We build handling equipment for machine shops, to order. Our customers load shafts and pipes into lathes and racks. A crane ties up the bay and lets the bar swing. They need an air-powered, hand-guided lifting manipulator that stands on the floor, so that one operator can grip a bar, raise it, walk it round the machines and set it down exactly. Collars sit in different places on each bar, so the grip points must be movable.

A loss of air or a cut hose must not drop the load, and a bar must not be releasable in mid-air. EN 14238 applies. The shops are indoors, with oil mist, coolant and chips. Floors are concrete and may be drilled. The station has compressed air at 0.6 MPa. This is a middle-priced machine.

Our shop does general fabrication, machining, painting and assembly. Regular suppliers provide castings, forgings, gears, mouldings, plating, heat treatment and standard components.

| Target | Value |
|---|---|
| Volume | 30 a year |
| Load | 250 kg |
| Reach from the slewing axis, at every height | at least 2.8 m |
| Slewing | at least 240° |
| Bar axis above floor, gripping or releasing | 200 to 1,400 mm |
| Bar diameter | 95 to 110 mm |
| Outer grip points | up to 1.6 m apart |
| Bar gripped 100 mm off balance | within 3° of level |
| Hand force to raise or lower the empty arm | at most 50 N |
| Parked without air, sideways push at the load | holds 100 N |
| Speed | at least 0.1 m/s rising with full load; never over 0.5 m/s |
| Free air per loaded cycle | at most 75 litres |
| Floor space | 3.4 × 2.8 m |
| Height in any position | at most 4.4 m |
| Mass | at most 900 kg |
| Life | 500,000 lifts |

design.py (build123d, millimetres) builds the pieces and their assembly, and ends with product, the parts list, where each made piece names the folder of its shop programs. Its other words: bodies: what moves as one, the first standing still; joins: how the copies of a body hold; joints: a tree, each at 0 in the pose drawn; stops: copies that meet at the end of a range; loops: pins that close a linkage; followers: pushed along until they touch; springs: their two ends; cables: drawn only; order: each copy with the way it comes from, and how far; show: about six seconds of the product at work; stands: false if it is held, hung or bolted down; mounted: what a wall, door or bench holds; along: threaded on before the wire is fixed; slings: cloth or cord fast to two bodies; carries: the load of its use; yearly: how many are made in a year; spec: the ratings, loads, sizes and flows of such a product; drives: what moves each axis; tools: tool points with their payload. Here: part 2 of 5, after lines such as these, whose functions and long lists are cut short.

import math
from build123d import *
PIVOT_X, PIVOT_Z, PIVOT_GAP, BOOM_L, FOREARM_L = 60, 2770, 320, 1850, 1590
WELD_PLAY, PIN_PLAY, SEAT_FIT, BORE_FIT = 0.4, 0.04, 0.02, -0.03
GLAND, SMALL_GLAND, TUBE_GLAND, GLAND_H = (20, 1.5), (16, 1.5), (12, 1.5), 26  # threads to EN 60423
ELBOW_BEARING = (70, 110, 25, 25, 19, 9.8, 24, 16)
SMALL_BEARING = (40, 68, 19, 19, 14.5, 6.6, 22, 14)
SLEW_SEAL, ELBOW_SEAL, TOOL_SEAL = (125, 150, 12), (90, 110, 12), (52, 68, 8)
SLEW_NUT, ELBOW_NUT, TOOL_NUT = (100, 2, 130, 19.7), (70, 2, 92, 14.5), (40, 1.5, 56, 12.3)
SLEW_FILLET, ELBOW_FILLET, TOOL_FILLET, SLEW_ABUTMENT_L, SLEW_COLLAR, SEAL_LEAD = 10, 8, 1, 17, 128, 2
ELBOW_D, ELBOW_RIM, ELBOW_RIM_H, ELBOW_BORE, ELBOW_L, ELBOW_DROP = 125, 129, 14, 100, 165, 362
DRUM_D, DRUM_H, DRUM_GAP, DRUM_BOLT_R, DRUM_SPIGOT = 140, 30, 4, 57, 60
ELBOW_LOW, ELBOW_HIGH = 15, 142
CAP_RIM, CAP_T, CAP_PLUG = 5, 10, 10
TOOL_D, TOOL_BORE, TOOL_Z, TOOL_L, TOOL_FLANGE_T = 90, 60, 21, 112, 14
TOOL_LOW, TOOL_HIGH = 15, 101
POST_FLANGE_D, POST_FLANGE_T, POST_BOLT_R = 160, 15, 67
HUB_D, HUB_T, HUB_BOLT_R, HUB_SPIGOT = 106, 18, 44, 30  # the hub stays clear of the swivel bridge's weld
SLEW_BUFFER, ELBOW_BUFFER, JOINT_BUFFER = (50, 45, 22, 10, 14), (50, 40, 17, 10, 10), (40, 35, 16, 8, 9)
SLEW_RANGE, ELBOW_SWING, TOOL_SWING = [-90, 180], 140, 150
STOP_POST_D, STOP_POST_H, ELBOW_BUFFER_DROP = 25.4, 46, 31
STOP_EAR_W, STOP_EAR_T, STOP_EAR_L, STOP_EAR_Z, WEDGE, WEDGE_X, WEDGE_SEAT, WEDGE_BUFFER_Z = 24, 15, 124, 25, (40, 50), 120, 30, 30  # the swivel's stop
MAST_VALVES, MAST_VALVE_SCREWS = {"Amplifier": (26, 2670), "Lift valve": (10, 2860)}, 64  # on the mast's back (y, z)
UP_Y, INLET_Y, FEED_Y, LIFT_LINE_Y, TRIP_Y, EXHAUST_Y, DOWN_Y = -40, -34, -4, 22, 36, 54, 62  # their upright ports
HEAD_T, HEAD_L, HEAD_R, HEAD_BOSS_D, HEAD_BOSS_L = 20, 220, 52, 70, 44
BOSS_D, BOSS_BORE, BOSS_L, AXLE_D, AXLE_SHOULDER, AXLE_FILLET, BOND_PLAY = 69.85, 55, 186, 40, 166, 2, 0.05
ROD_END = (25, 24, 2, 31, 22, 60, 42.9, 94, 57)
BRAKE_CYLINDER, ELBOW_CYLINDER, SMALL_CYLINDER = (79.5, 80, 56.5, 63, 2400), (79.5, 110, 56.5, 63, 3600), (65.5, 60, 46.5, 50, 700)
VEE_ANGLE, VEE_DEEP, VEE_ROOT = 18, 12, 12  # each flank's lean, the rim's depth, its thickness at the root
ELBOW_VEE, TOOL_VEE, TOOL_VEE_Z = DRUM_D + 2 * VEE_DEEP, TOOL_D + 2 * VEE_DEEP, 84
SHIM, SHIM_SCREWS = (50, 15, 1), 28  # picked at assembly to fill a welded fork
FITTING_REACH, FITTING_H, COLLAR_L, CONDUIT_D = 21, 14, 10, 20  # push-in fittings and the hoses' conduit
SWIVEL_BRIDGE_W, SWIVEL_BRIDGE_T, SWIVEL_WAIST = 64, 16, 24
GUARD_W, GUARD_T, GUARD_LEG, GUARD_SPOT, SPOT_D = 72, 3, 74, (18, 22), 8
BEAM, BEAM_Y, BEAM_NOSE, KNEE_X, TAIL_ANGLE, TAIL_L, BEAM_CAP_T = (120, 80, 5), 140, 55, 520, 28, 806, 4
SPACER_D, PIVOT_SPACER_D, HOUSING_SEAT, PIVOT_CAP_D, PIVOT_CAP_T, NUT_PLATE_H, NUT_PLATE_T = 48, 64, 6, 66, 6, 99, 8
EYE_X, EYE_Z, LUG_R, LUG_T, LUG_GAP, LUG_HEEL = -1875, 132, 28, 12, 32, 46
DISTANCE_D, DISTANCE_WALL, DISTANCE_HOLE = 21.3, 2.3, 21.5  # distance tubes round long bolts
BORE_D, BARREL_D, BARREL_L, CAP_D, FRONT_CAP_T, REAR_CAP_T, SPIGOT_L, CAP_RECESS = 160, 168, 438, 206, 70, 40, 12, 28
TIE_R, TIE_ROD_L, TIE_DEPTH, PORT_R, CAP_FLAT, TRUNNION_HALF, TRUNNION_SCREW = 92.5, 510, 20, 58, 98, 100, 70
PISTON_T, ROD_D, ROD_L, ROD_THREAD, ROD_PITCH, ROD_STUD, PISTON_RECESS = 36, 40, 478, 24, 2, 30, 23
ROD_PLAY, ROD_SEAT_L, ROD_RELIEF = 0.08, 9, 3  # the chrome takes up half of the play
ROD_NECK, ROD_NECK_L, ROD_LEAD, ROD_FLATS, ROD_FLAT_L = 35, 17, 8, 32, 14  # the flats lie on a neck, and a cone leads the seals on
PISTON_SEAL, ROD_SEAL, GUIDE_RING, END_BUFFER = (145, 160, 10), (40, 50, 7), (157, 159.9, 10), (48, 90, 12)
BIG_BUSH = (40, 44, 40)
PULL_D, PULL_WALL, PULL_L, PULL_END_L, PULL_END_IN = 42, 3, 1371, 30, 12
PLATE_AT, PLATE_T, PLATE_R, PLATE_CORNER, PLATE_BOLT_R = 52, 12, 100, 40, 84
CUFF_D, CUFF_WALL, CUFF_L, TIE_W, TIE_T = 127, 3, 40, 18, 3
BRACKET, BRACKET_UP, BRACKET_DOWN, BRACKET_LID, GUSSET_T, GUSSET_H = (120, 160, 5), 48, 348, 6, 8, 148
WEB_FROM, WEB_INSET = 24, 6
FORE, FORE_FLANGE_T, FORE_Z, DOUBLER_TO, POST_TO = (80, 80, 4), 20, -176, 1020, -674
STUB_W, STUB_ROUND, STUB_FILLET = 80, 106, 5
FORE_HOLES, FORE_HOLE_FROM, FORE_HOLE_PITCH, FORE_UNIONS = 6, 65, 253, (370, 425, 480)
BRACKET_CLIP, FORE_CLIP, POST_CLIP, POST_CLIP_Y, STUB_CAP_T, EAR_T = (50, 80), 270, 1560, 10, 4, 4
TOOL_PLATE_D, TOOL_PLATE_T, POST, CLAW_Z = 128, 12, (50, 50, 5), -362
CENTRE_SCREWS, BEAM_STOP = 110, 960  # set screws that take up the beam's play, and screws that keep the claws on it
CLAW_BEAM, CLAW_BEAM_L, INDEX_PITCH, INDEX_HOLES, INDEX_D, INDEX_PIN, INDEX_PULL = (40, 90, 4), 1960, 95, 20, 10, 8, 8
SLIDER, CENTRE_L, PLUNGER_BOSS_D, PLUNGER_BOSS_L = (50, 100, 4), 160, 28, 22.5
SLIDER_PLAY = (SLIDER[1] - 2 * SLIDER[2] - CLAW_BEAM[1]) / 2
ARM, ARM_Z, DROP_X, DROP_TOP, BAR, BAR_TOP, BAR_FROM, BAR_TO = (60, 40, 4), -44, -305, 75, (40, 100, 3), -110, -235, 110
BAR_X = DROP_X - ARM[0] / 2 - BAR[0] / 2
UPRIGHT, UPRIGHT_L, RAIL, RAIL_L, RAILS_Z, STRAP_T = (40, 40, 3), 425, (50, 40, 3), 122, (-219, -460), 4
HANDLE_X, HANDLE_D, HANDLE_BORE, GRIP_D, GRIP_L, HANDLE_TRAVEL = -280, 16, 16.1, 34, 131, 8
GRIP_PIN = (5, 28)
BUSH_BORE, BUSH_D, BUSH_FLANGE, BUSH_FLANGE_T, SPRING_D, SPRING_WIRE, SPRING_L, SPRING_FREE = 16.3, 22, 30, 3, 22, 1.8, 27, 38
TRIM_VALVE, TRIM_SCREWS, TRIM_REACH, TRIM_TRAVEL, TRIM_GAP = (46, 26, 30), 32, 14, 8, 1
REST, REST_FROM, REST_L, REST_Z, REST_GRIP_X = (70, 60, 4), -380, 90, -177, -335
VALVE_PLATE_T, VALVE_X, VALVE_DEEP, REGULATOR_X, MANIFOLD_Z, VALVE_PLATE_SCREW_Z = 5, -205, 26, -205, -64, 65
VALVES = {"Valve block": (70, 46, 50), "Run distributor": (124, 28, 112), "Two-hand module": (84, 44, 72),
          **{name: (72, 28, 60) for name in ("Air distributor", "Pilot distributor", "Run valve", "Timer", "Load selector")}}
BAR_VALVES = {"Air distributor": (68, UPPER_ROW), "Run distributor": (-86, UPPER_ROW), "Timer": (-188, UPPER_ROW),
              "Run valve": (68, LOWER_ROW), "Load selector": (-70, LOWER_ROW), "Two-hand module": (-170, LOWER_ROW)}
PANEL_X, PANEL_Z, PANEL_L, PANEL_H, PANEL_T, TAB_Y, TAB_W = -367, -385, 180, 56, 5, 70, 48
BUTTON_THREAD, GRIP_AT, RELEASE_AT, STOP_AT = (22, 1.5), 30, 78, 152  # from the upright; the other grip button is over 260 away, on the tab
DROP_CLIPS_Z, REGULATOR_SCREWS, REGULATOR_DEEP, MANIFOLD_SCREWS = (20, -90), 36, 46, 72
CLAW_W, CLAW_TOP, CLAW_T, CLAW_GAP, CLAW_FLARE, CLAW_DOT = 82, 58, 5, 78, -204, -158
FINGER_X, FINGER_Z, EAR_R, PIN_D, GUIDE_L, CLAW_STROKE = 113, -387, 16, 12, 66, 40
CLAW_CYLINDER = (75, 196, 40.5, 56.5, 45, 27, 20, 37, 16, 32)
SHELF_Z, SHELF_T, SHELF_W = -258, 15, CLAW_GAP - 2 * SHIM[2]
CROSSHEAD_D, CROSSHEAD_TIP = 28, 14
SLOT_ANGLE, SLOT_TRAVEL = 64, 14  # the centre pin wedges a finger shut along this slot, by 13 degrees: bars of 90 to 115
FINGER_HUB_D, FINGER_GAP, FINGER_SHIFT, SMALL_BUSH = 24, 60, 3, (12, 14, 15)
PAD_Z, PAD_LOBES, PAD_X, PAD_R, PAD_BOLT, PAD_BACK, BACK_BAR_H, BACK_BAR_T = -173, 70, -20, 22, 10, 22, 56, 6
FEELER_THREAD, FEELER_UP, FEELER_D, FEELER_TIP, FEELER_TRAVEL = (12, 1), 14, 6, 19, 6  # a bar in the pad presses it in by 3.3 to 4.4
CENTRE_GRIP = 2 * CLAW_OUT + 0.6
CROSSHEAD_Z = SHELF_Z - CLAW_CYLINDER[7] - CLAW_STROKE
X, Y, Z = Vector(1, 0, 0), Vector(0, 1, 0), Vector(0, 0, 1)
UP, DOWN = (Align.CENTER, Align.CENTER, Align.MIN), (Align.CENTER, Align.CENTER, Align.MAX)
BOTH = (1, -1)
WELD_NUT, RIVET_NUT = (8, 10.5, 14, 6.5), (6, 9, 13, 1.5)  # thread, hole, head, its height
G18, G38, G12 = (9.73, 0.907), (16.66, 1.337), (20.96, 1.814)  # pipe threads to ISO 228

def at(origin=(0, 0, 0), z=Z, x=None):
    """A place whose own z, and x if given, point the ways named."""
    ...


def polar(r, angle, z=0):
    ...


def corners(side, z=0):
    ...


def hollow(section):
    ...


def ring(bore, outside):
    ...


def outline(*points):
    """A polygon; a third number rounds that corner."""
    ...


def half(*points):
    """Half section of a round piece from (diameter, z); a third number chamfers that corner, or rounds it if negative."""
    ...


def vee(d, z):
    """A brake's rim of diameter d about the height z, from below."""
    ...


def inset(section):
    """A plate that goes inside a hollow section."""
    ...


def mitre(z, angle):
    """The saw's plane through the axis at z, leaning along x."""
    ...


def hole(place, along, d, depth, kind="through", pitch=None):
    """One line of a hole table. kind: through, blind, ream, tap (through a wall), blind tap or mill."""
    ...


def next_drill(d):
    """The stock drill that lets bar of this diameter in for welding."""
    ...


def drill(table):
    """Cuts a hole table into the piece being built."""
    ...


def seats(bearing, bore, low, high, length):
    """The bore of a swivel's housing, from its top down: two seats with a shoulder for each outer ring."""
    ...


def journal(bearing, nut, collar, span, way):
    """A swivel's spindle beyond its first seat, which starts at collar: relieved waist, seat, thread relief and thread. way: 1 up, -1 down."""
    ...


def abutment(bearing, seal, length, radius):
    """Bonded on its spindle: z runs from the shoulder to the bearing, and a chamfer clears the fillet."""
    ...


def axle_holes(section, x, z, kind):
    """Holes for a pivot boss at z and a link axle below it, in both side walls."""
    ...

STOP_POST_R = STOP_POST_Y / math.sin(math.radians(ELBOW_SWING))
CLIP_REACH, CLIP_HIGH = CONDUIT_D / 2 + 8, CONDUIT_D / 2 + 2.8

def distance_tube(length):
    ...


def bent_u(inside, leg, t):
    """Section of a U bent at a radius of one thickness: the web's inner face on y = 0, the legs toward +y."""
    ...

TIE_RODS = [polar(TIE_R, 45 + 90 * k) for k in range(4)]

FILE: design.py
CAP_FACE, SOCKET_DEEP = FRONT_CAP_T / 2, CAP_FLAT - BEAM_Y + TRUNNION_HALF + 2
FRONT_CAP_HOLES = [*[hole(v - Z * CAP_FACE, Z, 10, TIE_DEPTH + 2, "blind tap") for v in TIE_RODS],
                   hole((0, PORT_R, CAP_FACE), -Z, 10, FRONT_CAP_T + SPIGOT_L), hole((0, PORT_R, CAP_FACE), -Z, G38[0], 12, "blind tap", G38[1]),
                   hole((0, -PORT_R, CAP_FACE), -Z, 8, FRONT_CAP_T + SPIGOT_L), hole((0, -PORT_R, CAP_FACE), -Z, G18[0], 10, "blind tap", G18[1]),
                   hole((TRUNNION_SCREW, 0, CAP_FACE), -Z, 9, CAP_FACE)]
REAR_CAP_HOLES = [hole(v, -Z, 11, REAR_CAP_T) for v in TIE_RODS]
TRUNNION_HOLES = [hole((AXLE_D / 2, 0, s * (BEAM_Y - TRUNNION_SCREW)), -X, 8, AXLE_D, "tap") for s in BOTH]
CAP_RING, STUD_RING = 2.5, 2  # cords of the O-rings
RING_AT, ROD_SEAL_AT, PISTON_SEAL_AT, GUIDE_AT, STUD_RING_AT = 6, 8, 5, 21, 4.5
ROD_TIP, ROD_THREAD_AT = 0.5 - PISTON_T, -ROD_SEAT_L - ROD_RELIEF
PLATE_BOLTS = [polar(PLATE_BOLT_R, 90 + 120 * k) for k in range(3)]
PLATE_HOLES = [hole(v + Z * PLATE_T, -Z, 8, PLATE_T, "tap") for v in PLATE_BOLTS]
PULL_END_HOLES = [hole((0, 0, 0), Z, ROD_THREAD, PULL_END_L + PULL_END_IN, "tap", ROD_PITCH)]
EYE_PIN_GRIP = LUG_GAP + 2 * LUG_T


def ring_groove(d, z, cord, way):
    """An O-ring's groove in the diameter d: 20% squeeze. way: the direction in z that the outline runs."""
    root, wide = d - 1.6 * cord, 0.7 * cord * way
    return [(d, z - wide), (root, z - wide), (root, z + wide), (d, z + wide)]


def make_front_cap():
    spigot, end, free = BORE_D - 0.06, -CAP_FACE - SPIGOT_L, ROD_D + 0.4
    bush, wiper, seal = end + BIG_BUSH[2], CAP_FACE - ROD_SEAL[2], ROD_SEAL[1]
    with BuildPart() as p:
        revolve(half((BIG_BUSH[1], end, 0.6), (spigot, end, 1), *ring_groove(spigot, -CAP_FACE - RING_AT, CAP_RING, 1), (spigot, -CAP_FACE), (CAP_D, -CAP_FACE, 1), (CAP_D, CAP_FACE, 1),
                     (seal, CAP_FACE, 0.6), (seal, wiper), (free, wiper), (free, ROD_SEAL_AT + 8), (seal, ROD_SEAL_AT + 8), (seal, ROD_SEAL_AT), (free, ROD_SEAL_AT),
                     (free, bush), (BIG_BUSH[1], bush)), axis=Axis.Z)
        with Locations((CAP_FLAT, 0, 0)):
            Box(CAP_D, CAP_D, 2 * FRONT_CAP_T, align=(Align.MIN, Align.CENTER, Align.CENTER), mode=Mode.SUBTRACT)
        with Locations(at((CAP_FLAT - SOCKET_DEEP, 0, 0), X)):  # the trunnion's socket
            Cylinder(AXLE_D / 2, CAP_D, align=UP, mode=Mode.SUBTRACT)
        drill(FRONT_CAP_HOLES)
    return p.part


def make_barrel():
    with BuildPart() as p:
        revolve(half((BORE_D, 0, 1), (BARREL_D, 0), (BARREL_D, BARREL_L), (BORE_D, BARREL_L, 1)), axis=Axis.Z)
    return p.part


def make_rear_cap():
    spigot = BORE_D - 0.06
    with BuildPart() as p:
        revolve(half((G18[0], CAP_RECESS - REAR_CAP_T), (100, CAP_RECESS - REAR_CAP_T), (100, -REAR_CAP_T, 1), (CAP_D, -REAR_CAP_T, 2), (CAP_D, 0, 1), (spigot, 0), (spigot, SPIGOT_L, 1), (G18[0], SPIGOT_L)), axis=Axis.Z)
        drill(REAR_CAP_HOLES)
    return p.part


def make_piston():
    d, floor = BORE_D - 0.8, PISTON_RECESS - PISTON_T
    seal, guide = -PISTON_SEAL_AT, -GUIDE_AT
    with BuildPart() as p:
        revolve(half((ROD_THREAD, 0, 1), (d, 0, 1), (d, seal), (PISTON_SEAL[0], seal), (PISTON_SEAL[0], seal - PISTON_SEAL[2] - 0.4), (d, seal - PISTON_SEAL[2] - 0.4),
                     (d, guide), (GUIDE_RING[0], guide), (GUIDE_RING[0], guide - GUIDE_RING[2] - 0.2), (d, guide - GUIDE_RING[2] - 0.2), (d, -PISTON_T, 1),
                     (56, -PISTON_T), (56, floor), (ROD_THREAD, floor)), axis=Axis.Z)
    return p.part


def make_piston_rod():
    rod, seat, relief = ROD_D - ROD_PLAY, ROD_THREAD - PIN_PLAY, ROD_THREAD - 3
    with BuildPart() as p:
        revolve(half((0, ROD_TIP), (ROD_THREAD, ROD_TIP, 1), (ROD_THREAD, ROD_THREAD_AT), (relief, ROD_THREAD_AT), (relief, -ROD_SEAT_L), (seat, -ROD_SEAT_L),
                     *ring_groove(seat, -STUD_RING_AT, STUD_RING, 1), (seat, 0), (rod, 0, 0.5),
                     (rod, ROD_L - ROD_NECK_L - ROD_LEAD), (ROD_NECK, ROD_L - ROD_NECK_L), (ROD_NECK, ROD_L, 0.5),
                     (relief, ROD_L), (relief, ROD_L + 4), (ROD_THREAD, ROD_L + 4), (ROD_THREAD, ROD_L + ROD_STUD, 1.5), (0, ROD_L + ROD_STUD)), axis=Axis.Z)
        with Locations(*[(s * (ROD_FLATS + ROD_D) / 2, 0, ROD_L - ROD_FLAT_L) for s in BOTH]):  # spanner flats
            Box(ROD_D, ROD_D, ROD_FLAT_L, align=UP, mode=Mode.SUBTRACT)
    return p.part


def make_end_buffer():
    with BuildPart() as p:
        extrude(ring(END_BUFFER[0], END_BUFFER[1]), amount=END_BUFFER[2])
    return p.part


def make_pull_tube():
    with BuildPart() as p:
        extrude(ring(PULL_D - 2 * PULL_WALL, PULL_D), amount=PULL_L)
    return p.part


def make_pull_end():
    spigot, end = PULL_D - 2 * PULL_WALL - WELD_PLAY, PULL_END_L + PULL_END_IN
    with BuildPart() as p:
        revolve(half((0, 0), (PULL_D, 0, 1), (PULL_D, PULL_END_L), (spigot, PULL_END_L), (spigot, end, 1), (0, end)), axis=Axis.Z)
        drill(PULL_END_HOLES)
    return p.part


def make_end_plate():
    reach = PLATE_R + PLATE_CORNER
    with BuildPart() as p:
        with BuildSketch():
            add(outline(*[(*tuple(polar(reach, 90 + 120 * k))[:2], PLATE_CORNER) for k in range(3)]))
            Circle(ROD_THREAD / 2 + 0.5, mode=Mode.SUBTRACT)
        extrude(amount=PLATE_T)
        drill(PLATE_HOLES)
    return p.part


def make_cuff_ring():
    with BuildPart() as p:
        extrude(ring(CUFF_D - 2 * CUFF_WALL, CUFF_D), amount=CUFF_L)
    return p.part


def plate_tie(span):
    with BuildPart() as p:
        with BuildSketch():
            SlotCenterToCenter(span, TIE_W)
            with GridLocations(span, 0, 2, 1):
                Circle(4.5, mode=Mode.SUBTRACT)
        extrude(amount=TIE_T)
    return p.part


def make_upper_tie():
    return plate_tie(2 * BEAM_Y)


def make_lower_tie():
    return plate_tie(2 * (BEAM_Y - PLATE_BOLTS[2].X))


def headed_pin(d, head, head_h, grip, groove, slot):
    """A pin from under its head at z = 0, with a clip's groove 0.3 beyond its grip."""
    shank, a = d - PIN_PLAY, -grip - 0.3
    with BuildPart() as p:
        revolve(half((0, head_h), (head, head_h, 1), (head, 0), (shank, 0), (shank, a), (groove, a), (groove, a - slot), (shank, a - slot), (shank, a - slot - 3, 0.6), (0, a - slot - 3)), axis=Axis.Z)
    return p.part


def make_eye_pin():
    return headed_pin(ROD_END[0], 32, 6, EYE_PIN_GRIP, 23.9, 1.3)  # groove to DIN 471


def make_trunnion():
    d = AXLE_D - PIN_PLAY
    with BuildPart() as p:
        revolve(half((0, -TRUNNION_HALF), (d, -TRUNNION_HALF, 1), (d, TRUNNION_HALF, 1), (0, TRUNNION_HALF)), axis=Axis.Z)
        drill(TRUNNION_HOLES)
    return p.part


def make_trunnion_spacer():
    bore, length = AXLE_D + 0.2, BEAM_Y - CAP_FLAT - HEAD_BOSS_L / 2 - 0.2
    with BuildPart() as p:
        revolve(half((bore, 0, 0.5), (SPACER_D, 0, 0.5), (SPACER_D, length, 0.5), (bore, length, 0.5)), axis=Axis.Z)
    return p.part


# ================================================================ elbow
BRACKET_L = BRACKET_UP + BRACKET_DOWN
BRACKET_HOLES = [*axle_holes(BRACKET, 0, BRACKET_DOWN, "mill"), hole((BRACKET[0] / 2, *BRACKET_CLIP), -X, RIVET_NUT[1], BRACKET[2])]
DRUM_BOLTS = [polar(DRUM_BOLT_R, 22.5 + 45 * k) for k in range(8)]
DRUM_SINK = (17.5, 11)
DRUM_HOLES = [hole(v + Z * DRUM_H, -Z, 11, DRUM_H) for v in DRUM_BOLTS]
ELBOW_Z = DRUM_H + DRUM_GAP  # the housing's foot over the forearm's flange
INNER_LID_Z = GUSSET_H - WEB_INSET - (GUSSET_T + BRACKET_LID) / 2  # a third lid, welded from below, backs the wall behind the upper webs and the gussets' tips


def make_elbow_bracket():
    with BuildPart() as p:
        extrude(hollow(BRACKET), amount=BRACKET_L)
        drill(BRACKET_HOLES)
    return p.part


def make_bracket_lid():
    with BuildPart() as p:
        extrude(inset(BRACKET), amount=BRACKET_LID)
    return p.part


def make_elbow_gusset():
    with BuildPart() as p:
        with BuildSketch():
            Rectangle(ELBOW_D / 2 + 2, GUSSET_H, align=Align.MIN)
        extrude(amount=GUSSET_T)
    return p.part


def make_elbow_web():  # closes a corner between housing, gusset and bracket
    r, vent = ELBOW_D / 2, 6
    with BuildPart() as p:
        with BuildSketch():
            add(outline((WEB_FROM, WEB_FROM), (r, WEB_FROM), (r, r - vent), (r - vent, r), (WEB_FROM, r)))
            Circle(r, mode=Mode.SUBTRACT)
        extrude(amount=GUSSET_T)
    return p.part


def make_elbow_housing():
    with BuildPart() as p:
        revolve(half((ELBOW_RIM, 0, 1), (ELBOW_RIM, ELBOW_RIM_H, 1), (ELBOW_D, ELBOW_RIM_H), (ELBOW_D, ELBOW_L, 1),
                     *seats(ELBOW_BEARING, ELBOW_BORE, ELBOW_LOW, ELBOW_HIGH, ELBOW_L)), axis=Axis.Z)
    return p.part


def make_elbow_spindle():
    shaft, spigot = journal(ELBOW_BEARING, ELBOW_NUT, ELBOW_Z + ELBOW_LOW, ELBOW_HIGH - ELBOW_LOW, 1), DRUM_SPIGOT - 0.1
    with BuildPart() as p:
        revolve(half((0, -6), (spigot, -6, 1), (spigot, 0), *vee(ELBOW_VEE, VEE_ROOT / 2), (DRUM_D, DRUM_H, 1), (shaft[0][0], DRUM_H, -ELBOW_FILLET), *shaft, (0, shaft[-1][1])), axis=Axis.Z)
        with Locations(*[v + Z * DRUM_H for v in DRUM_BOLTS]):
            Cylinder(DRUM_SINK[0] / 2, DRUM_SINK[1], align=DOWN, mode=Mode.SUBTRACT)
        drill(DRUM_HOLES)
    return p.part


def make_elbow_abutment():
    return abutment(ELBOW_BEARING, ELBOW_SEAL, DRUM_GAP + ELBOW_LOW, ELBOW_FILLET)


def make_elbow_cap():
    spigot, low = ELBOW_BEARING[1] + 0.04, CAP_RIM - CAP_T
    with BuildPart() as p:
        revolve(half((CAP_PLUG, low), (spigot, low, 1), (spigot, 0), (ELBOW_D - 3, 0), (ELBOW_D - 3, CAP_RIM, 1.5), (CAP_PLUG, CAP_RIM)), axis=Axis.Z)
    return p.part


# ================================================================ forearm (tubes: z away from the elbow, x up)
FORE_FROM, STUB_END = STUB_W / 2, FORE_Z - FORE[0] / 2
STUB_HOLES = [hole(v, -Z, 10, FORE_FLANGE_T, "tap") for v in DRUM_BOLTS]
FOREARM_HOLES = [*[hole((0, FORE[1] / 2, FORE_HOLE_FROM + k * FORE_HOLE_PITCH - FORE_FROM), -Y, 10, FORE[1]) for k in range(FORE_HOLES)],
                 hole((FORE[0] / 2, POST_CLIP_Y, POST_CLIP - FORE_FROM), -X, RIVET_NUT[1], FORE[2])]
DOUBLER_HOLES = [*[hole((FORE[0] / 2, 0, x - FORE_FROM), -X, SMALL_GLAND[0], FORE[2], "tap", SMALL_GLAND[1]) for x in FORE_UNIONS],
                 hole((FORE[0] / 2, 0, STOP_POST_R - FORE_FROM), -X, next_drill(STOP_POST_D), FORE[0]),
                 hole((0, FORE[1] / 2, FORE_CLIP - FORE_FROM), -Y, RIVET_NUT[1], FORE[2])]
POST_BOLTS = [polar(POST_BOLT_R, 22.5 + 45 * k) for k in range(8)]
POST_FLANGE_HOLES = [hole(v + Z * POST_FLANGE_T, -Z, 9, POST_FLANGE_T) for v in POST_BOLTS]


def make_forearm_stub():  # stub and flange are one piece, so that no weld lies where the moment peaks
    under, flat = -FORE_FLANGE_T, STUB_W / 2
    with BuildPart() as p:
        revolve(half((DRUM_SPIGOT, 0, 1), (DRUM_D, 0, 1), (DRUM_D, under, 1), (STUB_ROUND, under, -STUB_FILLET), (STUB_ROUND, STUB_END), (DRUM_SPIGOT, STUB_END)), axis=Axis.Z)
        for turn in range(0, 360, 90):
            with BuildSketch(Plane.XZ.rotated((0, 0, turn))):
                add(outline((flat, under, STUB_FILLET), (DRUM_D, under), (DRUM_D, STUB_END), (flat, STUB_END)))
            extrude(amount=DRUM_D, both=True, mode=Mode.SUBTRACT)
        drill(STUB_HOLES)
    return p.part


def make_stop_post():  # stands in both walls of the doubler
    with BuildPart() as p:
        Cylinder(STOP_POST_D / 2, FORE[0] + STOP_POST_H, align=UP)
    return p.part


def make_stub_cap():
    with BuildPart() as p:
        with BuildSketch():
            RectangleRounded(STUB_W - 8, STUB_W - 8, 9)
        extrude(amount=STUB_CAP_T)
    return p.part


def make_forearm():
    with BuildPart() as p:
        extrude(hollow(FORE), amount=FOREARM_L + FORE[0])
        split(bisect_by=mitre(FOREARM_L - FORE_FROM, 45), keep=Keep.BOTTOM)
        drill(FOREARM_HOLES)
    return p.part


def make_doubler():
    with BuildPart() as p:
        extrude(hollow(FORE), amount=DOUBLER_TO + FORE[0])
        split(bisect_by=mitre(DOUBLER_TO - FORE_FROM, -45), keep=Keep.BOTTOM)
        drill(DOUBLER_HOLES)
    return p.part


def make_drop_post():
    with BuildPart() as p:
        extrude(hollow(FORE), amount=FORE_Z - POST_TO + FORE[0])
        split(bisect_by=mitre(FORE_Z - POST_TO, -45), keep=Keep.BOTTOM)
    return p.part


def make_post_flange():
    with BuildPart() as p:
        extrude(ring(TOOL_NUT[2] + 4, POST_FLANGE_D), amount=POST_FLANGE_T)
        drill(POST_FLANGE_HOLES)
    return p.part


def make_hose_ear():
    with BuildPart() as p:
        extrude(outline((-8, 0), (-8, 62, 6), (-34, 62, 8), (-76, 12, 6), (-76, 0, 3)), amount=EAR_T)
    return p.part


# ================================================================ tool swivel
TOOL_HOUSING_HOLES = [hole(v + Z * TOOL_L, -Z, 8, TOOL_FLANGE_T, "tap") for v in POST_BOLTS]
HUB_BOLTS = [polar(HUB_BOLT_R, 45 + 90 * k) for k in range(4)]
HUB_HOLES = [hole(v, Z, 8, HUB_T, "tap") for v in HUB_BOLTS]
TOOL_PLATE_HOLES = [hole(v + Z * TOOL_PLATE_T, -Z, 9, TOOL_PLATE_T) for v in HUB_BOLTS]
GUARD_HOLES = [*[hole((v.X, -GUARD_T, SWIVEL_BRIDGE_W / 2 + v.Y), Y, 6.6, GUARD_T) for v in corners(SMALL_CYLINDER[2])],
               *[hole((s * (GUARD_W / 2 + GUARD_T), *GUARD_SPOT), -s * X, SPOT_D, GUARD_T) for s in BOTH]]
# The wedge's faces lie parallel to the stop ear at either end of its swing, one buffer away.
WEDGE_ANGLE = 180 - TOOL_SWING
WEDGE_WAY = polar(1, WEDGE_ANGLE)
WEDGE_APEX = (STOP_EAR_W / 2 + JOINT_BUFFER[1]) / WEDGE_WAY.Y - WEDGE_X
WEDGE_HALF = -WEDGE_APEX * WEDGE_WAY.Y / WEDGE_WAY.X
WEDGE_HOLES = [hole((WEDGE_APEX + WEDGE_SEAT * WEDGE_WAY.X, WEDGE_BUFFER_Z - WEDGE[1] / 2, s * WEDGE_SEAT * WEDGE_WAY.Y), (WEDGE_WAY.Y, 0, -s * WEDGE_WAY.X), JOINT_BUFFER[3], JOINT_BUFFER[4] + 2, "blind tap")
               for s in BOTH]


def make_tool_housing():
    under = TOOL_L - TOOL_FLANGE_T
    with BuildPart() as p:
        revolve(half((TOOL_D, 0, 1), *vee(TOOL_VEE, TOOL_VEE_Z - TOOL_Z), (TOOL_D, under), (POST_FLANGE_D, under, 1), (POST_FLANGE_D, TOOL_L, 1),
                     *seats(SMALL_BEARING, TOOL_BORE, TOOL_LOW, TOOL_HIGH, TOOL_L)), axis=Axis.Z)
        drill(TOOL_HOUSING_HOLES)
    return p.part


def make_stop_ear():
    r, a = TOOL_D / 2, STOP_EAR_W / 2
    side = [(r - 15, a + 14), (r, a + 14, 4), (r + 15, a, 20), (STOP_EAR_L, a, 4)]
    with BuildPart() as p:
        with BuildSketch():
            add(outline(*side, *[(x, -y, *rest) for x, y, *rest in side[::-1]]))
            Circle(r + WELD_PLAY / 2, mode=Mode.SUBTRACT)
        extrude(amount=STOP_EAR_T)
    return p.part


def make_swivel_stop():
    with BuildPart() as p:
        Box(*WEDGE, 2 * WEDGE[0])
        split(bisect_by=mitre(-WEDGE_HALF, -WEDGE_ANGLE), keep=Keep.TOP)
        split(bisect_by=mitre(WEDGE_HALF, WEDGE_ANGLE), keep=Keep.BOTTOM)
        drill(WEDGE_HOLES)
    return p.part


def make_tool_spindle():
    collar = TOOL_Z + TOOL_LOW
    shaft = journal(SMALL_BEARING, TOOL_NUT, collar, TOOL_HIGH - TOOL_LOW, 1)
    with BuildPart() as p:
        revolve(half((0, -6), (HUB_SPIGOT, -6, 1), (HUB_SPIGOT, 0), (HUB_D, 0, 1), (HUB_D, HUB_T, 1), (TOOL_SEAL[0], HUB_T), (TOOL_SEAL[0], collar, 1),
                     (shaft[0][0], collar, -TOOL_FILLET), *shaft, (0, shaft[-1][1])), axis=Axis.Z)
        drill(HUB_HOLES)
    return p.part


def make_tool_plate():
    with BuildPart() as p:
        with BuildSketch():
            RectangleRounded(WEDGE_X + WEDGE[0] / 2 + 7, GUARD_W, 8, align=(Align.MAX, Align.CENTER))
            Circle(TOOL_PLATE_D / 2)
            Circle((HUB_SPIGOT + WELD_PLAY) / 2, mode=Mode.SUBTRACT)
        extrude(amount=TOOL_PLATE_T)
        drill(TOOL_PLATE_HOLES)
    return p.part


def make_brake_guard():
    with BuildPart() as p:
        extrude(bent_u(GUARD_W, GUARD_LEG, GUARD_T), amount=SWIVEL_BRIDGE_W)
        drill(GUARD_HOLES)
    return p.part


# ================================================================ tool post, beam and handles
POST_FOOT = CLAW_Z + SLIDER_PLAY + SLIDER[1] / 2
POST_L = -TOOL_PLATE_T - POST_FOOT
POST_HOLES = [hole((POST[0] / 2, 0, MANIFOLD_Z + s * MANIFOLD_SCREWS / 2 - POST_FOOT), -X, 5, POST[2], "tap") for s in BOTH]
INDEXES = [0, *[(k - (INDEX_HOLES - 1) / 2) * INDEX_PITCH for k in range(INDEX_HOLES)]]
CLAW_BEAM_HOLES = [hole((-CLAW_BEAM[0] / 2, 0, CLAW_BEAM_L / 2 + y), X, INDEX_D, CLAW_BEAM[2]) for y in INDEXES]
CLAW_BEAM_HOLES += [hole((0, CLAW_BEAM[1] / 2, CLAW_BEAM_L / 2 + s * BEAM_STOP), -Y, 4, CLAW_BEAM[2], "tap") for s in BOTH]
CLAW_SLIDER_L = CLAW_GAP + 2 * CLAW_T
CENTRE_NUTS = [hole((x, y, (CENTRE_L + t * CENTRE_SCREWS) / 2), along, WELD_NUT[1], SLIDER[2])
               for x, y, along in ((SLIDER[0] / 2, -SLIDER_PLAY, -X), (-SLIDER[0] / 2, -SLIDER_PLAY, X), (0, SLIDER[1] / 2, -Y)) for t in BOTH]
CENTRE_HOLES = [hole((-SLIDER[0] / 2, -SLIDER_PLAY, CENTRE_L / 2), X, 17, SLIDER[2]), *CENTRE_NUTS]
CLAW_SLIDER_HOLES = [hole((-SLIDER[0] / 2, SLIDER_PLAY, CLAW_SLIDER_L / 2), X, 17, SLIDER[2])]
PLUNGER_HOLES = [hole((0, 0, PLUNGER_BOSS_L), -Z, 16, PLUNGER_BOSS_L, "tap", 1.5)]
ARM_L = -DROP_X - ARM[0] / 2 - POST[0] / 2
ARM_HOLES = [hole((0, ARM[1] / 2, s * REGULATOR_SCREWS / 2 - REGULATOR_X - POST[0] / 2), -Y, 4, ARM[2], "tap") for s in BOTH]
DROP_L = DROP_TOP - BAR_TOP + BAR[1]
DROP_HOLES = [hole((0, s * ARM[1] / 2, DROP_L - DROP_TOP + z), -s * Y, RIVET_NUT[1], ARM[2]) for s, z in zip(BOTH, DROP_CLIPS_Z)]
DROP_HOLES += [hole((0, -ARM[1] / 2, DROP_L - DROP_TOP + VALVE_PLATE_SCREW_Z), Y, 6, ARM[2], "tap")]
BAR_HOLES = [hole((BAR[0] / 2, z - BAR_TOP + BAR[1] / 2, BAR_TO - y + s * VALVES[name][2] / 2), -X, 4, BAR[2], "tap") for name, (y, z) in BAR_VALVES.items() for s in BOTH]
RAIL_FROM = BAR_X + UPRIGHT[0] / 2
RAIL_HOLES = [hole((RAIL[0] / 2, 0, HANDLE_X - RAIL_FROM), -X, BUSH_D, RAIL[0], "ream"), hole((0, RAIL[1] / 2, HANDLE_X - RAIL_FROM), -Y, SPOT_D, RAIL[1])]
REST_HOLES = [hole((-REST[0] / 2, 0, REST_GRIP_X - REST_FROM), X, 17, REST[2])]
STRAP_LEG = RAIL_L + UPRIGHT[0]
STRAP_HOLES = [hole((s * (UPRIGHT_L / 2 + STRAP_T), RAIL_FROM + RAIL_L - HANDLE_X + t * TRIM_SCREWS / 2, 0), -s * X, 4.5 if t else 17, STRAP_T) for s in BOTH for t in (-1, 0, 1)]
HANDLE_FOOT = BAR_TOP - UPRIGHT_L + TRIM_VALVE[2] + TRIM_REACH + TRIM_GAP
HANDLE_L = UPRIGHT_L - 2 * (TRIM_VALVE[2] + TRIM_REACH + TRIM_GAP)
GRIP_Z, GRIP_SPACER_L = sum(RAILS_Z) / 2 - GRIP_L / 2, GRIP_L + 0.3
GRIP_SKIRT = SPRING_L - HANDLE_TRAVEL  # covers a spring, and stops on the bush before the trim valve bottoms
GRIP_HOLES = [hole((0, -GRIP_D / 2, GRIP_L / 2), Y, GRIP_PIN[0], GRIP_D)]
SHAFT_HOLES = [hole((0, -HANDLE_D / 2, GRIP_Z + GRIP_L / 2 - HANDLE_FOOT), Y, GRIP_PIN[0], HANDLE_D)]
VALVE_PLATE_HOLES = [hole((VALVE_X + s * VALVES["Valve block"][2] / 2, 0, VALVE_PLATE_T), -Z, 4, VALVE_PLATE_T, "tap") for s in BOTH]
VALVE_PLATE_HOLES += [hole((DROP_X, VALVE_PLATE_SCREW_Z, VALVE_PLATE_T), -Z, 6.6, VALVE_PLATE_T)]
TAB_HOLES, PANEL_HOLES = ([hole((x, 0, 0), Z, BUTTON_THREAD[0], PANEL_T, "tap", BUTTON_THREAD[1]) for x in places] for places in ((0,), (GRIP_AT, RELEASE_AT, STOP_AT)))


def tube(section, length, table=()):
    with BuildPart() as p:
        extrude(hollow(section), amount=length)
        drill(table)
    return p.part


def make_tool_post():
    return tube(POST, POST_L, POST_HOLES)


def make_centre_slider():
    return tube(SLIDER, CENTRE_L, CENTRE_HOLES)


def make_claw_beam():
    return tube(CLAW_BEAM, CLAW_BEAM_L, CLAW_BEAM_HOLES)

def make_plunger_boss():
    with BuildPart() as p:
        revolve(half((0, 0), (PLUNGER_BOSS_D, 0, 0.5), (PLUNGER_BOSS_D, PLUNGER_BOSS_L, 1), (0, PLUNGER_BOSS_L)), axis=Axis.Z)
        drill(PLUNGER_HOLES)
    return p.part


def make_handle_arm():
    return tube(ARM, ARM_L, ARM_HOLES)


def make_handle_drop():
    return tube(ARM, DROP_L, DROP_HOLES)


def make_handle_bar():
    return tube(BAR, BAR_TO - BAR_FROM, BAR_HOLES)


def make_handle_upright():
    return tube(UPRIGHT, UPRIGHT_L)


def make_handle_rail():
    return tube(RAIL, RAIL_L, RAIL_HOLES)


def make_hand_rest():
    return tube(REST, REST_L, REST_HOLES)


def make_hand_guard():
    with BuildPart() as p:
        extrude(bent_u(UPRIGHT_L, STRAP_LEG, STRAP_T), amount=UPRIGHT[1] / 2, both=True)
        drill(STRAP_HOLES)
    return p.part


def make_handle_bush():
    bore, end = BUSH_BORE, -RAIL[0]
    with BuildPart() as p:
        revolve(half((bore, end, 0.5), (BUSH_D + 0.08, end, 1), (BUSH_D + 0.08, 0), (BUSH_FLANGE, 0), (BUSH_FLANGE, BUSH_FLANGE_T, 0.5), (bore, BUSH_FLANGE_T, 0.5)), axis=Axis.Z)
    return p.part


def make_handle_shaft():
    with BuildPart() as p:
        revolve(half((0, 0), (HANDLE_D, 0, 1), (HANDLE_D, HANDLE_L, 1), (0, HANDLE_L)), axis=Axis.Z)
        drill(SHAFT_HOLES)
    return p.part


def make_grip():
    pocket, low, high = SPRING_D + 1, -GRIP_SKIRT, GRIP_L + GRIP_SKIRT
    with BuildPart() as p:
        revolve(half((HANDLE_BORE, 0), (pocket, 0), (pocket, low, 0.5), (GRIP_D, low, 1.5), (GRIP_D, high, 1.5), (pocket, high, 0.5), (pocket, GRIP_L), (HANDLE_BORE, GRIP_L)), axis=Axis.Z)
        drill(GRIP_HOLES)
    return p.part


def make_fixed_grip():
    with BuildPart() as p:
        revolve(half((DISTANCE_HOLE, 0, 0.5), (GRIP_D, 0, 3), (GRIP_D, GRIP_L, 3), (DISTANCE_HOLE, GRIP_L, 0.5)), axis=Axis.Z)
    return p.part


def make_grip_spacer():
    return distance_tube(GRIP_SPACER_L)


def make_handle_spring():
    with BuildPart() as p:
        extrude(ring(SPRING_D - 2 * SPRING_WIRE, SPRING_D), amount=SPRING_L)
    return p.part


def make_valve_plate():
    back = DROP_X - ARM[0] / 2 - 8
    with BuildPart() as p:
        extrude(outline((-152, 27, 6), (-262, 27, 10), (-282, DROP_TOP + 4, 6), (back, DROP_TOP + 4, 6), (back, 44, 10), (-276, -46, 20), (-240, -62, 20), (-152, -44, 6)), amount=VALVE_PLATE_T)
        drill(VALVE_PLATE_HOLES)
    return p.part


def make_button_panel():  # faces the operator, low beside the grip
    a = PANEL_H / 2
    with BuildPart() as p:
        extrude(outline((0, -a), (PANEL_L, -a, 12), (PANEL_L, a, 12), (0, a)), amount=PANEL_T)
        drill(PANEL_HOLES)
    return p.part


def make_button_tab():  # hangs under the bar, by the fixed grip
    a = TAB_W / 2
    with BuildPart() as p:
        extrude(outline((-a, a), (-a, -a, 12), (a, -a, 12), (a, a)), amount=PANEL_T)
        drill(TAB_HOLES)
    return p.part


# ================================================================ claws
SHELF_HOLES = [*[hole(v, -Z, 9, SHELF_T) for v in corners(CLAW_CYLINDER[3], SHELF_T)],
               *[hole((t * SHIM_SCREWS / 2, s * SHELF_W / 2, SHELF_T / 2), -s * Y, 8, 11.5, "blind tap") for s in BOTH for t in BOTH]]
SHELF_SPOTS = [(s * SHIM_SCREWS / 2, SHELF_Z - SHELF_T / 2) for s in BOTH]
WING_HOLES = [hole((s * FINGER_X, FINGER_Z, CLAW_T), -Z, PIN_D, CLAW_T, "ream") for s in BOTH]
CROSSHEAD_L = CROSSHEAD_Z - FINGER_Z + CROSSHEAD_TIP
CROSSHEAD_HOLES = [hole((0, 0, 0), -Z, CLAW_CYLINDER[8], CLAW_CYLINDER[9] + 3, "blind tap", 1.5), hole((0, CROSSHEAD_D / 2, CROSSHEAD_TIP - CROSSHEAD_L), -Y, PIN_D, CROSSHEAD_D, "ream")]
PAD_HOLES = [hole((PAD_BOLT, 0, FINGER_GAP), -Z, 8.5, FINGER_GAP), hole((PAD_BACK, FEELER_UP, FINGER_GAP / 2), -X, FEELER_D + 1, PAD_BACK - PAD_X + FEELER_TIP)]
BACK_BAR_HOLES = [hole((0, FEELER_UP, BACK_BAR_T), -Z, FEELER_THREAD[0], BACK_BAR_T, "tap", FEELER_THREAD[1])]
SLOT_WAY = polar(1, 180 - SLOT_ANGLE)
FINGER_HUB_L = CLAW_GAP - 1


def guide_slot():
    with BuildSketch() as s:
        with Locations((0, FINGER_Z + GUIDE_L / 2 - 0.5)):
            SlotCenterToCenter(GUIDE_L, PIN_D + 1, rotation=90)
    return s.sketch


def make_claw_slider():
    return tube(SLIDER, CLAW_SLIDER_L, CLAW_SLIDER_HOLES)


def make_claw_strap():
    a, foot = CLAW_W / 2, FINGER_Z - EAR_R - 3
    with BuildPart() as p:
        with BuildSketch():
            add(outline((-a, CLAW_TOP, 10), (-a, foot, 8), (a, foot, 8), (a, CLAW_TOP, 10)))
            with Locations((0, -SLIDER_PLAY)):
                RectangleRounded(SLIDER[0] - 2 * SLIDER[2] + 1, SLIDER[1] - 2 * SLIDER[2] + 1, SLIDER[2], mode=Mode.SUBTRACT)
            with Locations((0, CLAW_DOT)):
                Circle(8, mode=Mode.SUBTRACT)
            with Locations(*SHELF_SPOTS):
                Circle(4.5, mode=Mode.SUBTRACT)
            add(guide_slot(), mode=Mode.SUBTRACT)
        extrude(amount=CLAW_T)
    return p.part


def make_claw_wing():
    a, tip, foot = CLAW_W / 2, FINGER_X + EAR_R + 12, FINGER_Z - EAR_R
    with BuildPart() as p:
        with BuildSketch():
            add(outline((-a, CLAW_FLARE), (-tip, foot, EAR_R), (tip, foot, EAR_R), (a, CLAW_FLARE)))
            for s in BOTH:
                add(outline((s * 54, FINGER_Z + 18, 4), (s * 102, FINGER_Z + 18, 4), (s * 58, FINGER_Z + 84, 4)), mode=Mode.SUBTRACT)
            with Locations(*SHELF_SPOTS):
                Circle(4.5, mode=Mode.SUBTRACT)
            add(guide_slot(), mode=Mode.SUBTRACT)
        extrude(amount=CLAW_T)
        drill(WING_HOLES)
    return p.part


def make_claw_shelf():
    with BuildPart() as p:
        with BuildSketch():
            Rectangle(SHELF_W, SHELF_W)
            Circle((CLAW_CYLINDER[4] + WELD_PLAY) / 2, mode=Mode.SUBTRACT)
        extrude(amount=SHELF_T)
        drill(SHELF_HOLES)
    return p.part


def make_crosshead():
    with BuildPart() as p:
        revolve(half((0, 0), (CROSSHEAD_D, 0, 1), (CROSSHEAD_D, -CROSSHEAD_L, 2), (0, -CROSSHEAD_L)), axis=Axis.Z)
        drill(CROSSHEAD_HOLES)
    return p.part


def make_finger_plate():
    """A bell crank about the origin: its arm reaches in to the centre pin."""
    nose = [(29 - FINGER_X, 16, 20), (9 - FINGER_X, 32, 10), (-25 - FINGER_X, 32, 12), (-19 - FINGER_X, -16, 12)]
    with BuildPart() as p:
        with BuildSketch():
            add(outline((17, 20, 18), *nose, (-64, -18, 12), (-52, -100, 40), (-24, -148, 8), (-2, -174, 8), (-30, -232, 5), (-8, -246, 6), (47, -184, 12)))
            Circle((FINGER_HUB_D + WELD_PLAY) / 2, mode=Mode.SUBTRACT)
            with Locations(SLOT_WAY * SLOT_TRAVEL / 2 - X * FINGER_X):
                SlotCenterToCenter(SLOT_TRAVEL + 2, PIN_D + 0.4, rotation=-SLOT_ANGLE, mode=Mode.SUBTRACT)
            with Locations((-10, -72)):
                SlotCenterToCenter(74, 20, rotation=98, mode=Mode.SUBTRACT)
            with Locations((PAD_BOLT, PAD_Z)):
                Circle(4.5, mode=Mode.SUBTRACT)
        extrude(amount=CLAW_T)
    return p.part


def make_finger_hub():
    with BuildPart() as p:
        revolve(half((SMALL_BUSH[1], 0, 0.5), (FINGER_HUB_D, 0, 0.5), (FINGER_HUB_D, FINGER_HUB_L, 0.5), (SMALL_BUSH[1], FINGER_HUB_L, 0.5)), axis=Axis.Z)
    return p.part


def make_back_bar():
    with BuildPart() as p:
        with BuildSketch():
            Rectangle(FINGER_GAP, BACK_BAR_H)
        extrude(amount=BACK_BAR_T)
        drill(BACK_BAR_HOLES)
    return p.part


def make_pad():
    """Two lobes that centre the bar."""
    back, high = PAD_BACK, PAD_LOBES / 2
    with BuildPart() as p:
        with BuildSketch() as s:
            with Locations((PAD_X, high), (PAD_X, -high)):
                Circle(PAD_R)
            add(outline((PAD_X, high + PAD_R - 2), (PAD_X, 2 - high - PAD_R), (back, -BACK_BAR_H / 2, 4), (back, BACK_BAR_H / 2, 4)))
            fillet(s.vertices().filter_by(lambda v: abs(v.X - PAD_X) < 0.01 and abs(v.Y) < high or PAD_X + PAD_R / 2 < v.X < back - 8), 9)
        extrude(amount=FINGER_GAP)
        drill(PAD_HOLES)
    return p.part


def make_finger_pin():
    return headed_pin(PIN_D, 18, 5, CLAW_SLIDER_L, 10, 1.25)  # groove to DIN 6799


def make_centre_pin():
    return headed_pin(PIN_D, 18, 5, CENTRE_GRIP, 10, 1.25)


# ================================================================ standard parts
HEX = {6: (10, 4, 5.2), 8: (13, 5.3, 6.8), 10: (16, 6.4, 8.4), 12: (18, 7.5, 10.8), 16: (24, 10, 14.8), 20: (30, 12.5, 18), 24: (36, 15, 21.5)}  # across flats, head, nut
SOCKET = {4: (7, 3), 5: (8.5, 4), 6: (10, 5), 8: (13, 6), 10: (16, 8), 12: (18, 10)}  # head, key


def hexagon(flats):
    with BuildSketch() as s:
        RegularPolygon(flats / 2, 6, major_radius=False)
    return s.sketch


def make_bolt(d, length):
    flats, head, _ = HEX[d]
    with BuildPart() as p:
        extrude(hexagon(flats), amount=head)
        revolve(half((0, 0), (d, 0), (d, -length, 0.6), (0, -length)), axis=Axis.Z)
    return p.part


def make_screw(d, length):
    head, key = SOCKET[d]
    with BuildPart() as p:
        revolve(half((0, d), (head, d, d / 12), (head, 0), (d, 0), (d, -length, 0.5), (0, -length)), axis=Axis.Z)
        extrude(Pos(0, 0, d) * hexagon(key), amount=-0.55 * d, mode=Mode.SUBTRACT)
    return p.part


def make_button_screw(d=8, length=20, head=14, high=4.4):
    with BuildPart() as p:
        revolve(half((0, high), (head / 2, high), (0.8 * head, 0.65 * high), (head, 0.7), (head, 0), (d, 0), (d, -length, 0.6), (0, -length)), axis=Axis.Z)
        extrude(Pos(0, 0, high) * hexagon(5), amount=-2.6, mode=Mode.SUBTRACT)
    return p.part


def make_stud(d, length, key=0):
    with BuildPart() as p:
        revolve(half((0, 0), (d, 0), (d, -length, 0.6), (0, -length)), axis=Axis.Z)
        if key:
            extrude(hexagon(key), amount=-key, mode=Mode.SUBTRACT)
    return p.part


def make_nut(d, insert=0, thin=False):
    flats, high = HEX[d][0], d / 2 if thin else HEX[d][2]
    with BuildPart() as p:
        extrude(hexagon(flats), amount=high)
        Cylinder(flats / 2 - 0.4, high + insert, align=UP)
        Cylinder(d / 2, high + insert, align=UP, mode=Mode.SUBTRACT)
    return p.part


def make_weld_nut():
    d, pilot, flats, high = WELD_NUT
    with BuildPart() as p:
        extrude(hexagon(flats), amount=high)
        Cylinder(pilot / 2 - 0.1, 0.8, align=DOWN)
        Cylinder(d / 2, 3 * high, mode=Mode.SUBTRACT)
    return p.part


def make_rivet_nut():
    """Its head seats on z = 0; drawn before it is set."""
    d, shank, head, high = RIVET_NUT
    with BuildPart() as p:
        revolve(half((d, -16.5), (shank, -16.5, 0.4), (shank, 0), (head, 0), (head, high), (7.2, high), (7.2, -10), (d, -10)), axis=Axis.Z)
    return p.part


def make_ring(bore, outside, width):
    with BuildPart() as p:
        extrude(ring(bore, outside), amount=width)
    return p.part


def make_bush(size):
    return make_ring(size[0] + 0.02, *size[1:])


def make_buffer(size):
    """Seats on z = 0."""
    d, length, _, thread, deep = size
    with BuildPart() as p:
        revolve(half((0, -deep), (thread, -deep, 0.6), (thread, 0), (0.75 * d, 0), (d, 0.3 * length, -0.3 * d), (d, 0.7 * length, -0.3 * d), (0.75 * d, length), (0, length)), axis=Axis.Z)
    return p.part


def make_spring_pin():
    d, length = GRIP_PIN
    with BuildPart() as p:
        revolve(half((0.6 * d, 0), (d, 0, 0.5), (d, -length, 0.5), (0.6 * d, -length)), axis=Axis.Z)
        Box(0.12 * d, d, length, align=(Align.CENTER, Align.MAX, Align.MAX), mode=Mode.SUBTRACT)
    return p.part


def make_clip(groove, outside, gap):
    with BuildPart() as p:
        extrude(ring(groove, outside), amount=1.2)
        Box(outside, gap, 3, align=(Align.MIN, Align.CENTER, Align.CENTER), mode=Mode.SUBTRACT)
    return p.part


def make_o_ring(bore, cord):
    with BuildPart() as p:
        Torus((bore + cord) / 2, cord / 2)
    return p.part


def cone_of(bearing):
    """Lean and half angle of the rollers, and the height at which their cones meet."""
    bore, outside, width, inner, _, roller, _, angle = bearing
    pitch = (bore + outside) / 4
    lean = math.radians(angle) / (1 + roller / (2 * pitch))
    return lean, math.radians(angle) - lean, width - 0.53 * inner - pitch / math.tan(lean), pitch / math.sin(lean)


def make_outer_ring(bearing):
    """Its back lies on z = 0."""
    apex, slope, outside, width = cone_of(bearing)[2], 2 * math.tan(math.radians(bearing[7])), bearing[1], bearing[4]
    with BuildPart() as p:
        revolve(half((0.08 - apex * slope, 0), (outside, 0, 1), (outside, width), (0.08 + (width - apex) * slope, width)), axis=Axis.Z)
    return p.part


def make_inner_ring(bearing):
    """Ring and rollers; its back lies at the bearing's width."""
    bore, _, width, inner, _, roller, count, _ = bearing
    lean, taper, apex, reach = cone_of(bearing)
    long, low, high = 0.64 * inner, width - 0.87 * inner, width - 0.19 * inner
    small, large = [2 * (z - apex) * math.tan(lean - taper) + 0.4 for z in (low, high)]
    with BuildPart() as p:
        revolve(half((bore, width - inner), (small + 0.2 * roller, width - inner), (small, low), (large, high), (large, high + 1), (large + 0.6 * roller, high + 1.5),
                     (large + 0.6 * roller, width), (bore, width, 1)), axis=Axis.Z)
        with Locations(*[Rot(0, 0, 360 * k / count) * Pos(0, 0, apex) * Rot(0, math.degrees(lean), 0) * Pos(0, 0, reach) for k in range(count)]):
            Cone((reach - long / 2) * math.tan(taper), (reach + long / 2) * math.tan(taper), long)
    return p.part


def make_lip_seal(seal):
    """The air side lies on z = 0."""
    d, outside, w = seal
    with BuildPart() as p:
        revolve(half((d + 0.44 * w, 0), (outside, 0, 0.6), (outside, w), (outside - 4, w), (outside - 4, 0.28 * w), (d + 0.7 * w, 0.28 * w), (d + 0.8 * w, 0.9 * w),
                     (d + 0.46 * w, 0.95 * w), (d, 0.72 * w), (d + 0.4 * w, 0.28 * w)), axis=Axis.Z)
    return p.part


def make_cup_seal(seal):
    """A U-cup as moulded: the heel on z = 0, the lips toward the pressure, where the groove squeezes them by 15%."""
    d, outside, h = seal
    w, middle = outside - d, (d + outside) / 2
    with BuildPart() as p:
        revolve(half((middle, 0.55 * h), (middle - 0.2 * w, h), (d + 0.12 * w, h), (d - 0.09 * w, 0.82 * h), (d + 0.04 * w, 0), (outside - 0.04 * w, 0), (outside + 0.09 * w, 0.82 * h),
                     (outside - 0.12 * w, h), (middle + 0.2 * w, h)), axis=Axis.Z)
    return p.part


def make_lock_nut(nut):
    d, _, outside, width = nut
    with BuildPart() as p:
        revolve(half((d, 0), (outside - 12, 0), (outside, 3), (outside, width, 1), (d, width)), axis=Axis.Z)
        with PolarLocations(outside / 2, 4):
            Box(6, d / 8, width, align=UP, mode=Mode.SUBTRACT)
    return p.part


def make_rod_end(end):
    """The bore runs along y, the stud down along -z."""
    _, thread, pitch, _, width, eye, ball, reach, length = end
    with BuildPart() as p:
        Cylinder(eye / 2, width, rotation=(90, 0, 0))
        fillet(p.edges().filter_by(GeomType.CIRCLE), 0.15 * width)
        neck = -(ball + eye) / 4
        revolve(half((0, neck), (1.16 * thread, neck), (1.12 * thread, -eye / 2 - pitch), (thread, length - reach), (thread, -reach, pitch), (0, -reach)), axis=Axis.Z)
        Sphere(ball / 2 + 0.03, mode=Mode.SUBTRACT)
    return p.part


def make_rod_end_ball(end):
    with BuildPart() as p:
        Sphere(end[6] / 2, rotation=(90, 0, 0))
        Box(end[5], end[3], end[5], mode=Mode.INTERSECT)
        Cylinder(end[0] / 2, end[3], rotation=(90, 0, 0), mode=Mode.SUBTRACT)
        chamfer(p.edges().filter_by(GeomType.CIRCLE).filter_by(lambda e: abs(e.radius - end[0] / 2) < 0.01), 1)
    return p.part


def make_plunger_body():
    with BuildPart() as p:
        revolve(half((0, 0), (16, 0), (16, -26, 0.9), (0, -26)), axis=Axis.Z)
        extrude(hexagon(19), amount=8)
        Cylinder(INDEX_PIN / 2 + 0.03, 60, mode=Mode.SUBTRACT)
    return p.part


def make_plunger_knob():
    with BuildPart() as p:
        revolve(half((0, -34), (INDEX_PIN, -34, 0.6), (INDEX_PIN, 8.3), (19, 8.3), (20, 17), (31, 24), (31, 31), (22, 36), (0, 37.3)), axis=Axis.Z)
    return p.part


def make_hose_clip():
    """A rubber-lined P-clip; its screw stands at the origin, the hose runs along y."""
    with BuildPart() as p:
        with Locations(at((CLIP_REACH, 0, CLIP_HIGH), Y)):
            Cylinder(CLIP_HIGH, 15)
        with Locations((-7.5, 0, 0)):
            Box(CLIP_REACH + 7.5, 15, 2, align=(Align.MIN, Align.CENTER, Align.MIN))
        with Locations(at((CLIP_REACH, 0, CLIP_HIGH), Y)):
            Cylinder(CONDUIT_D / 2 + 0.2, 15, mode=Mode.SUBTRACT)
        Cylinder(3.2, 6, mode=Mode.SUBTRACT)
    return p.part


def make_grommet(d, wall):
    """Lines a hole of d in a wall whose outer face is z = 0."""
    bore, low = d - 6, -wall
    with BuildPart() as p:
        revolve(half((bore, low - 3, 1), (d + 3, low - 3, 1), (d + 3, low), (d, low), (d, 0), (d + 8, 0), (d + 8, 3, 1.5), (bore, 3, 1)), axis=Axis.Z)
    return p.part


def make_gland(d, flats, bore):
    with BuildPart() as p:
        extrude(hexagon(flats), amount=5)
        extrude(Pos(0, 0, 9) * hexagon(flats), amount=10)
        revolve(half((0, -8), (d, -8, 0.8), (d, 9), (flats - 1, 9), (flats - 1, GLAND_H, 3), (0, GLAND_H)), axis=Axis.Z)
        Cylinder(bore / 2 + 0.1, 2 * GLAND_H, mode=Mode.SUBTRACT)
    return p.part


def make_grease_nipple():
    with BuildPart() as p:
        revolve(half((0, -5.5), (6, -5.5, 0.6), (6, 3), (4.9, 4.4), (4.9, 5.8), (6.5, 6.8), (6.5, 7.9), (3.2, 10.5), (0, 10.5)), axis=Axis.Z)
        extrude(hexagon(7), amount=3)
    return p.part


# ================================================================ bought pneumatic units
CLAW_PORTS = (CLAW_CYLINDER[2] / 2, CLAW_CYLINDER[1] - CLAW_CYLINDER[2] / 2)
MAST_VALVE_DEEP, MAST_VALVE_SIZES = 49, {"Amplifier": (80, 90), "Lift valve": (120, 60)}  # width and height
MANIFOLD, BUTTON_DEEP, PILOT_H, BURST_L, FEELER_BODY = (24, 44, 90), 34, 27, 34, (18, 24)
LINE_FLATS, LINE_L, BANJO_H = 27, 40, 22  # the G1/2 valves that screw into one another, and the grip sensor
LOCK_PORTS = ((28, 24, 12), (20, 38, 4))  # reach, height and tube of the line and the pilot
DOUBLE_PORTS, MANIFOLD_ROWS = ((X, FITTING_H), (X, PILOT_H)), (-21, -7, 7, 21)
THROUGH_PORTS = [(s * X, z) for z in (FITTING_H, PILOT_H) for s in BOTH]


def row(centre, along, pitch, across=X, **tubes):
    """Push-in sockets side by side: for each its root, its way and its tube."""
    return {key: (Vector(centre) + across * pitch * (k - (len(tubes) - 1) / 2), along, d) for k, (key, d) in enumerate(tubes.items())}


def on_face(pitch, **tubes):
    return row((0, 0, VALVE_DEEP), Z, pitch, **tubes)


def on_edge(name, s, pitch, **tubes):
    return row((0, s * VALVES[name][1] / 2, VALVE_DEEP / 2), s * Y, pitch, **tubes)


def upright(name, s, y):
    """A port on top of a valve on the mast's back, or under it: its root and its way."""
    return Vector(MAST_VALVE_DEEP / 2, y - MAST_VALVES[name][0], s * MAST_VALVE_SIZES[name][1] / 2), s * Z


PORTS = {
    "Filter regulator": {**row((74, 70, 0), X, 0, air=12), **row((-30, 70, 0), -X, 0, out=12), **row((-30, 36, 15), -X, 0, stop=4)},
    "Column stop": {**row((-30, 40, 0), -X, 0, air=4), **row((30, 40, 0), X, 0, out=4)},
    "Check valve": row((8, 0, LINE_L + 14), Z, 16, air=12, handle=8),
    "Lift valve": {**row(*upright("Lift valve", -1, FEED_Y), 0, feed=12), **row(*upright("Lift valve", -1, TRIP_Y), 0, floating=16), **row(*upright("Lift valve", -1, DOWN_Y), 0, down=4),
                   **row(*upright("Lift valve", 1, 0), 2 * LIFT_LINE_Y, Y, near=12, far=12), **row(*upright("Lift valve", 1, UP_Y), 0, up=4)},
    "Amplifier": {**row(*upright("Amplifier", 1, FEED_Y), 0, feed=12), **row(*upright("Amplifier", -1, TRIP_Y), 0, pilot=4), **row((MAST_VALVE_DEEP, 10, 32), X, 0, trip=4)},
    "Trip valve": {**row((0, 0, LINE_L), Z, 0, out=16), **row((LINE_FLATS / 2, 0, LINE_L - 10), X, 0, pilot=4)},
    "Pilot distributor": on_face(12, near=4, run=6, far=4, limit=4),
    **{name: row((10, 0, 28), X, 12, Z, air=4, out=4) for name in ("Load sensor", "Overload sensor")},
    "Air distributor": on_face(12, selector=4, claws=6, air=8, run=8),
    "Run valve": on_face(18, air=8, pilot=4, out=8),
    "Run distributor": on_face(13, near=4, selector=4, claws=6, brakes=6, grip=4, far=4, run=8),
    "Timer": on_face(24, out=4, air=4),
    "Two-hand module": on_face(16, near=4, far=4, out=4),
    "Load selector": {**row((0, 7, VALVE_DEEP), Z, 12, set=4, up=4, run=4, air=4), **row((0, -7, VALVE_DEEP), Z, 12, loaded=4, reset=4, free=4, empty=4)},
    "Valve block": on_edge("Valve block", -1, 11, shut=4, open=4, run=6, air=6, closing=6, opening=6),
    "Manifold": row((MANIFOLD[0] - 8, 0, -MANIFOLD[2] / 2), -Z, 16, Y, opening=6, closing=6),
    "Regulator": row((0, 34, -24), -Z, 62, air=4, out=4),
    **{name: row((0, 0, -BUTTON_DEEP), -Z, 9, air=4, out=4) for name in ("Push button", "Stop button")},
    "Release button": {**row((0, 4, -BUTTON_DEEP), -Z, 8, landed=4, reset=4), **row((0, -4, -BUTTON_DEEP), -Z, 8, free=4, open=4)},
    "Trim valve": row((0, TRIM_VALVE[1] / 2, 23), Y, 10, out=4, air=4),
    **{name: row((FEELER_BODY[0] / 2, 0, FEELER_BODY[1] / 2), X, 9, Z, air=4, out=4) for name in ("Feeler valve", "Limit valve")},
    "Grip sensor": {**row((7, 22, BANJO_H / 2), X, 0, air=4), **row((-7, 22, BANJO_H / 2), -X, 0, out=4)},
}
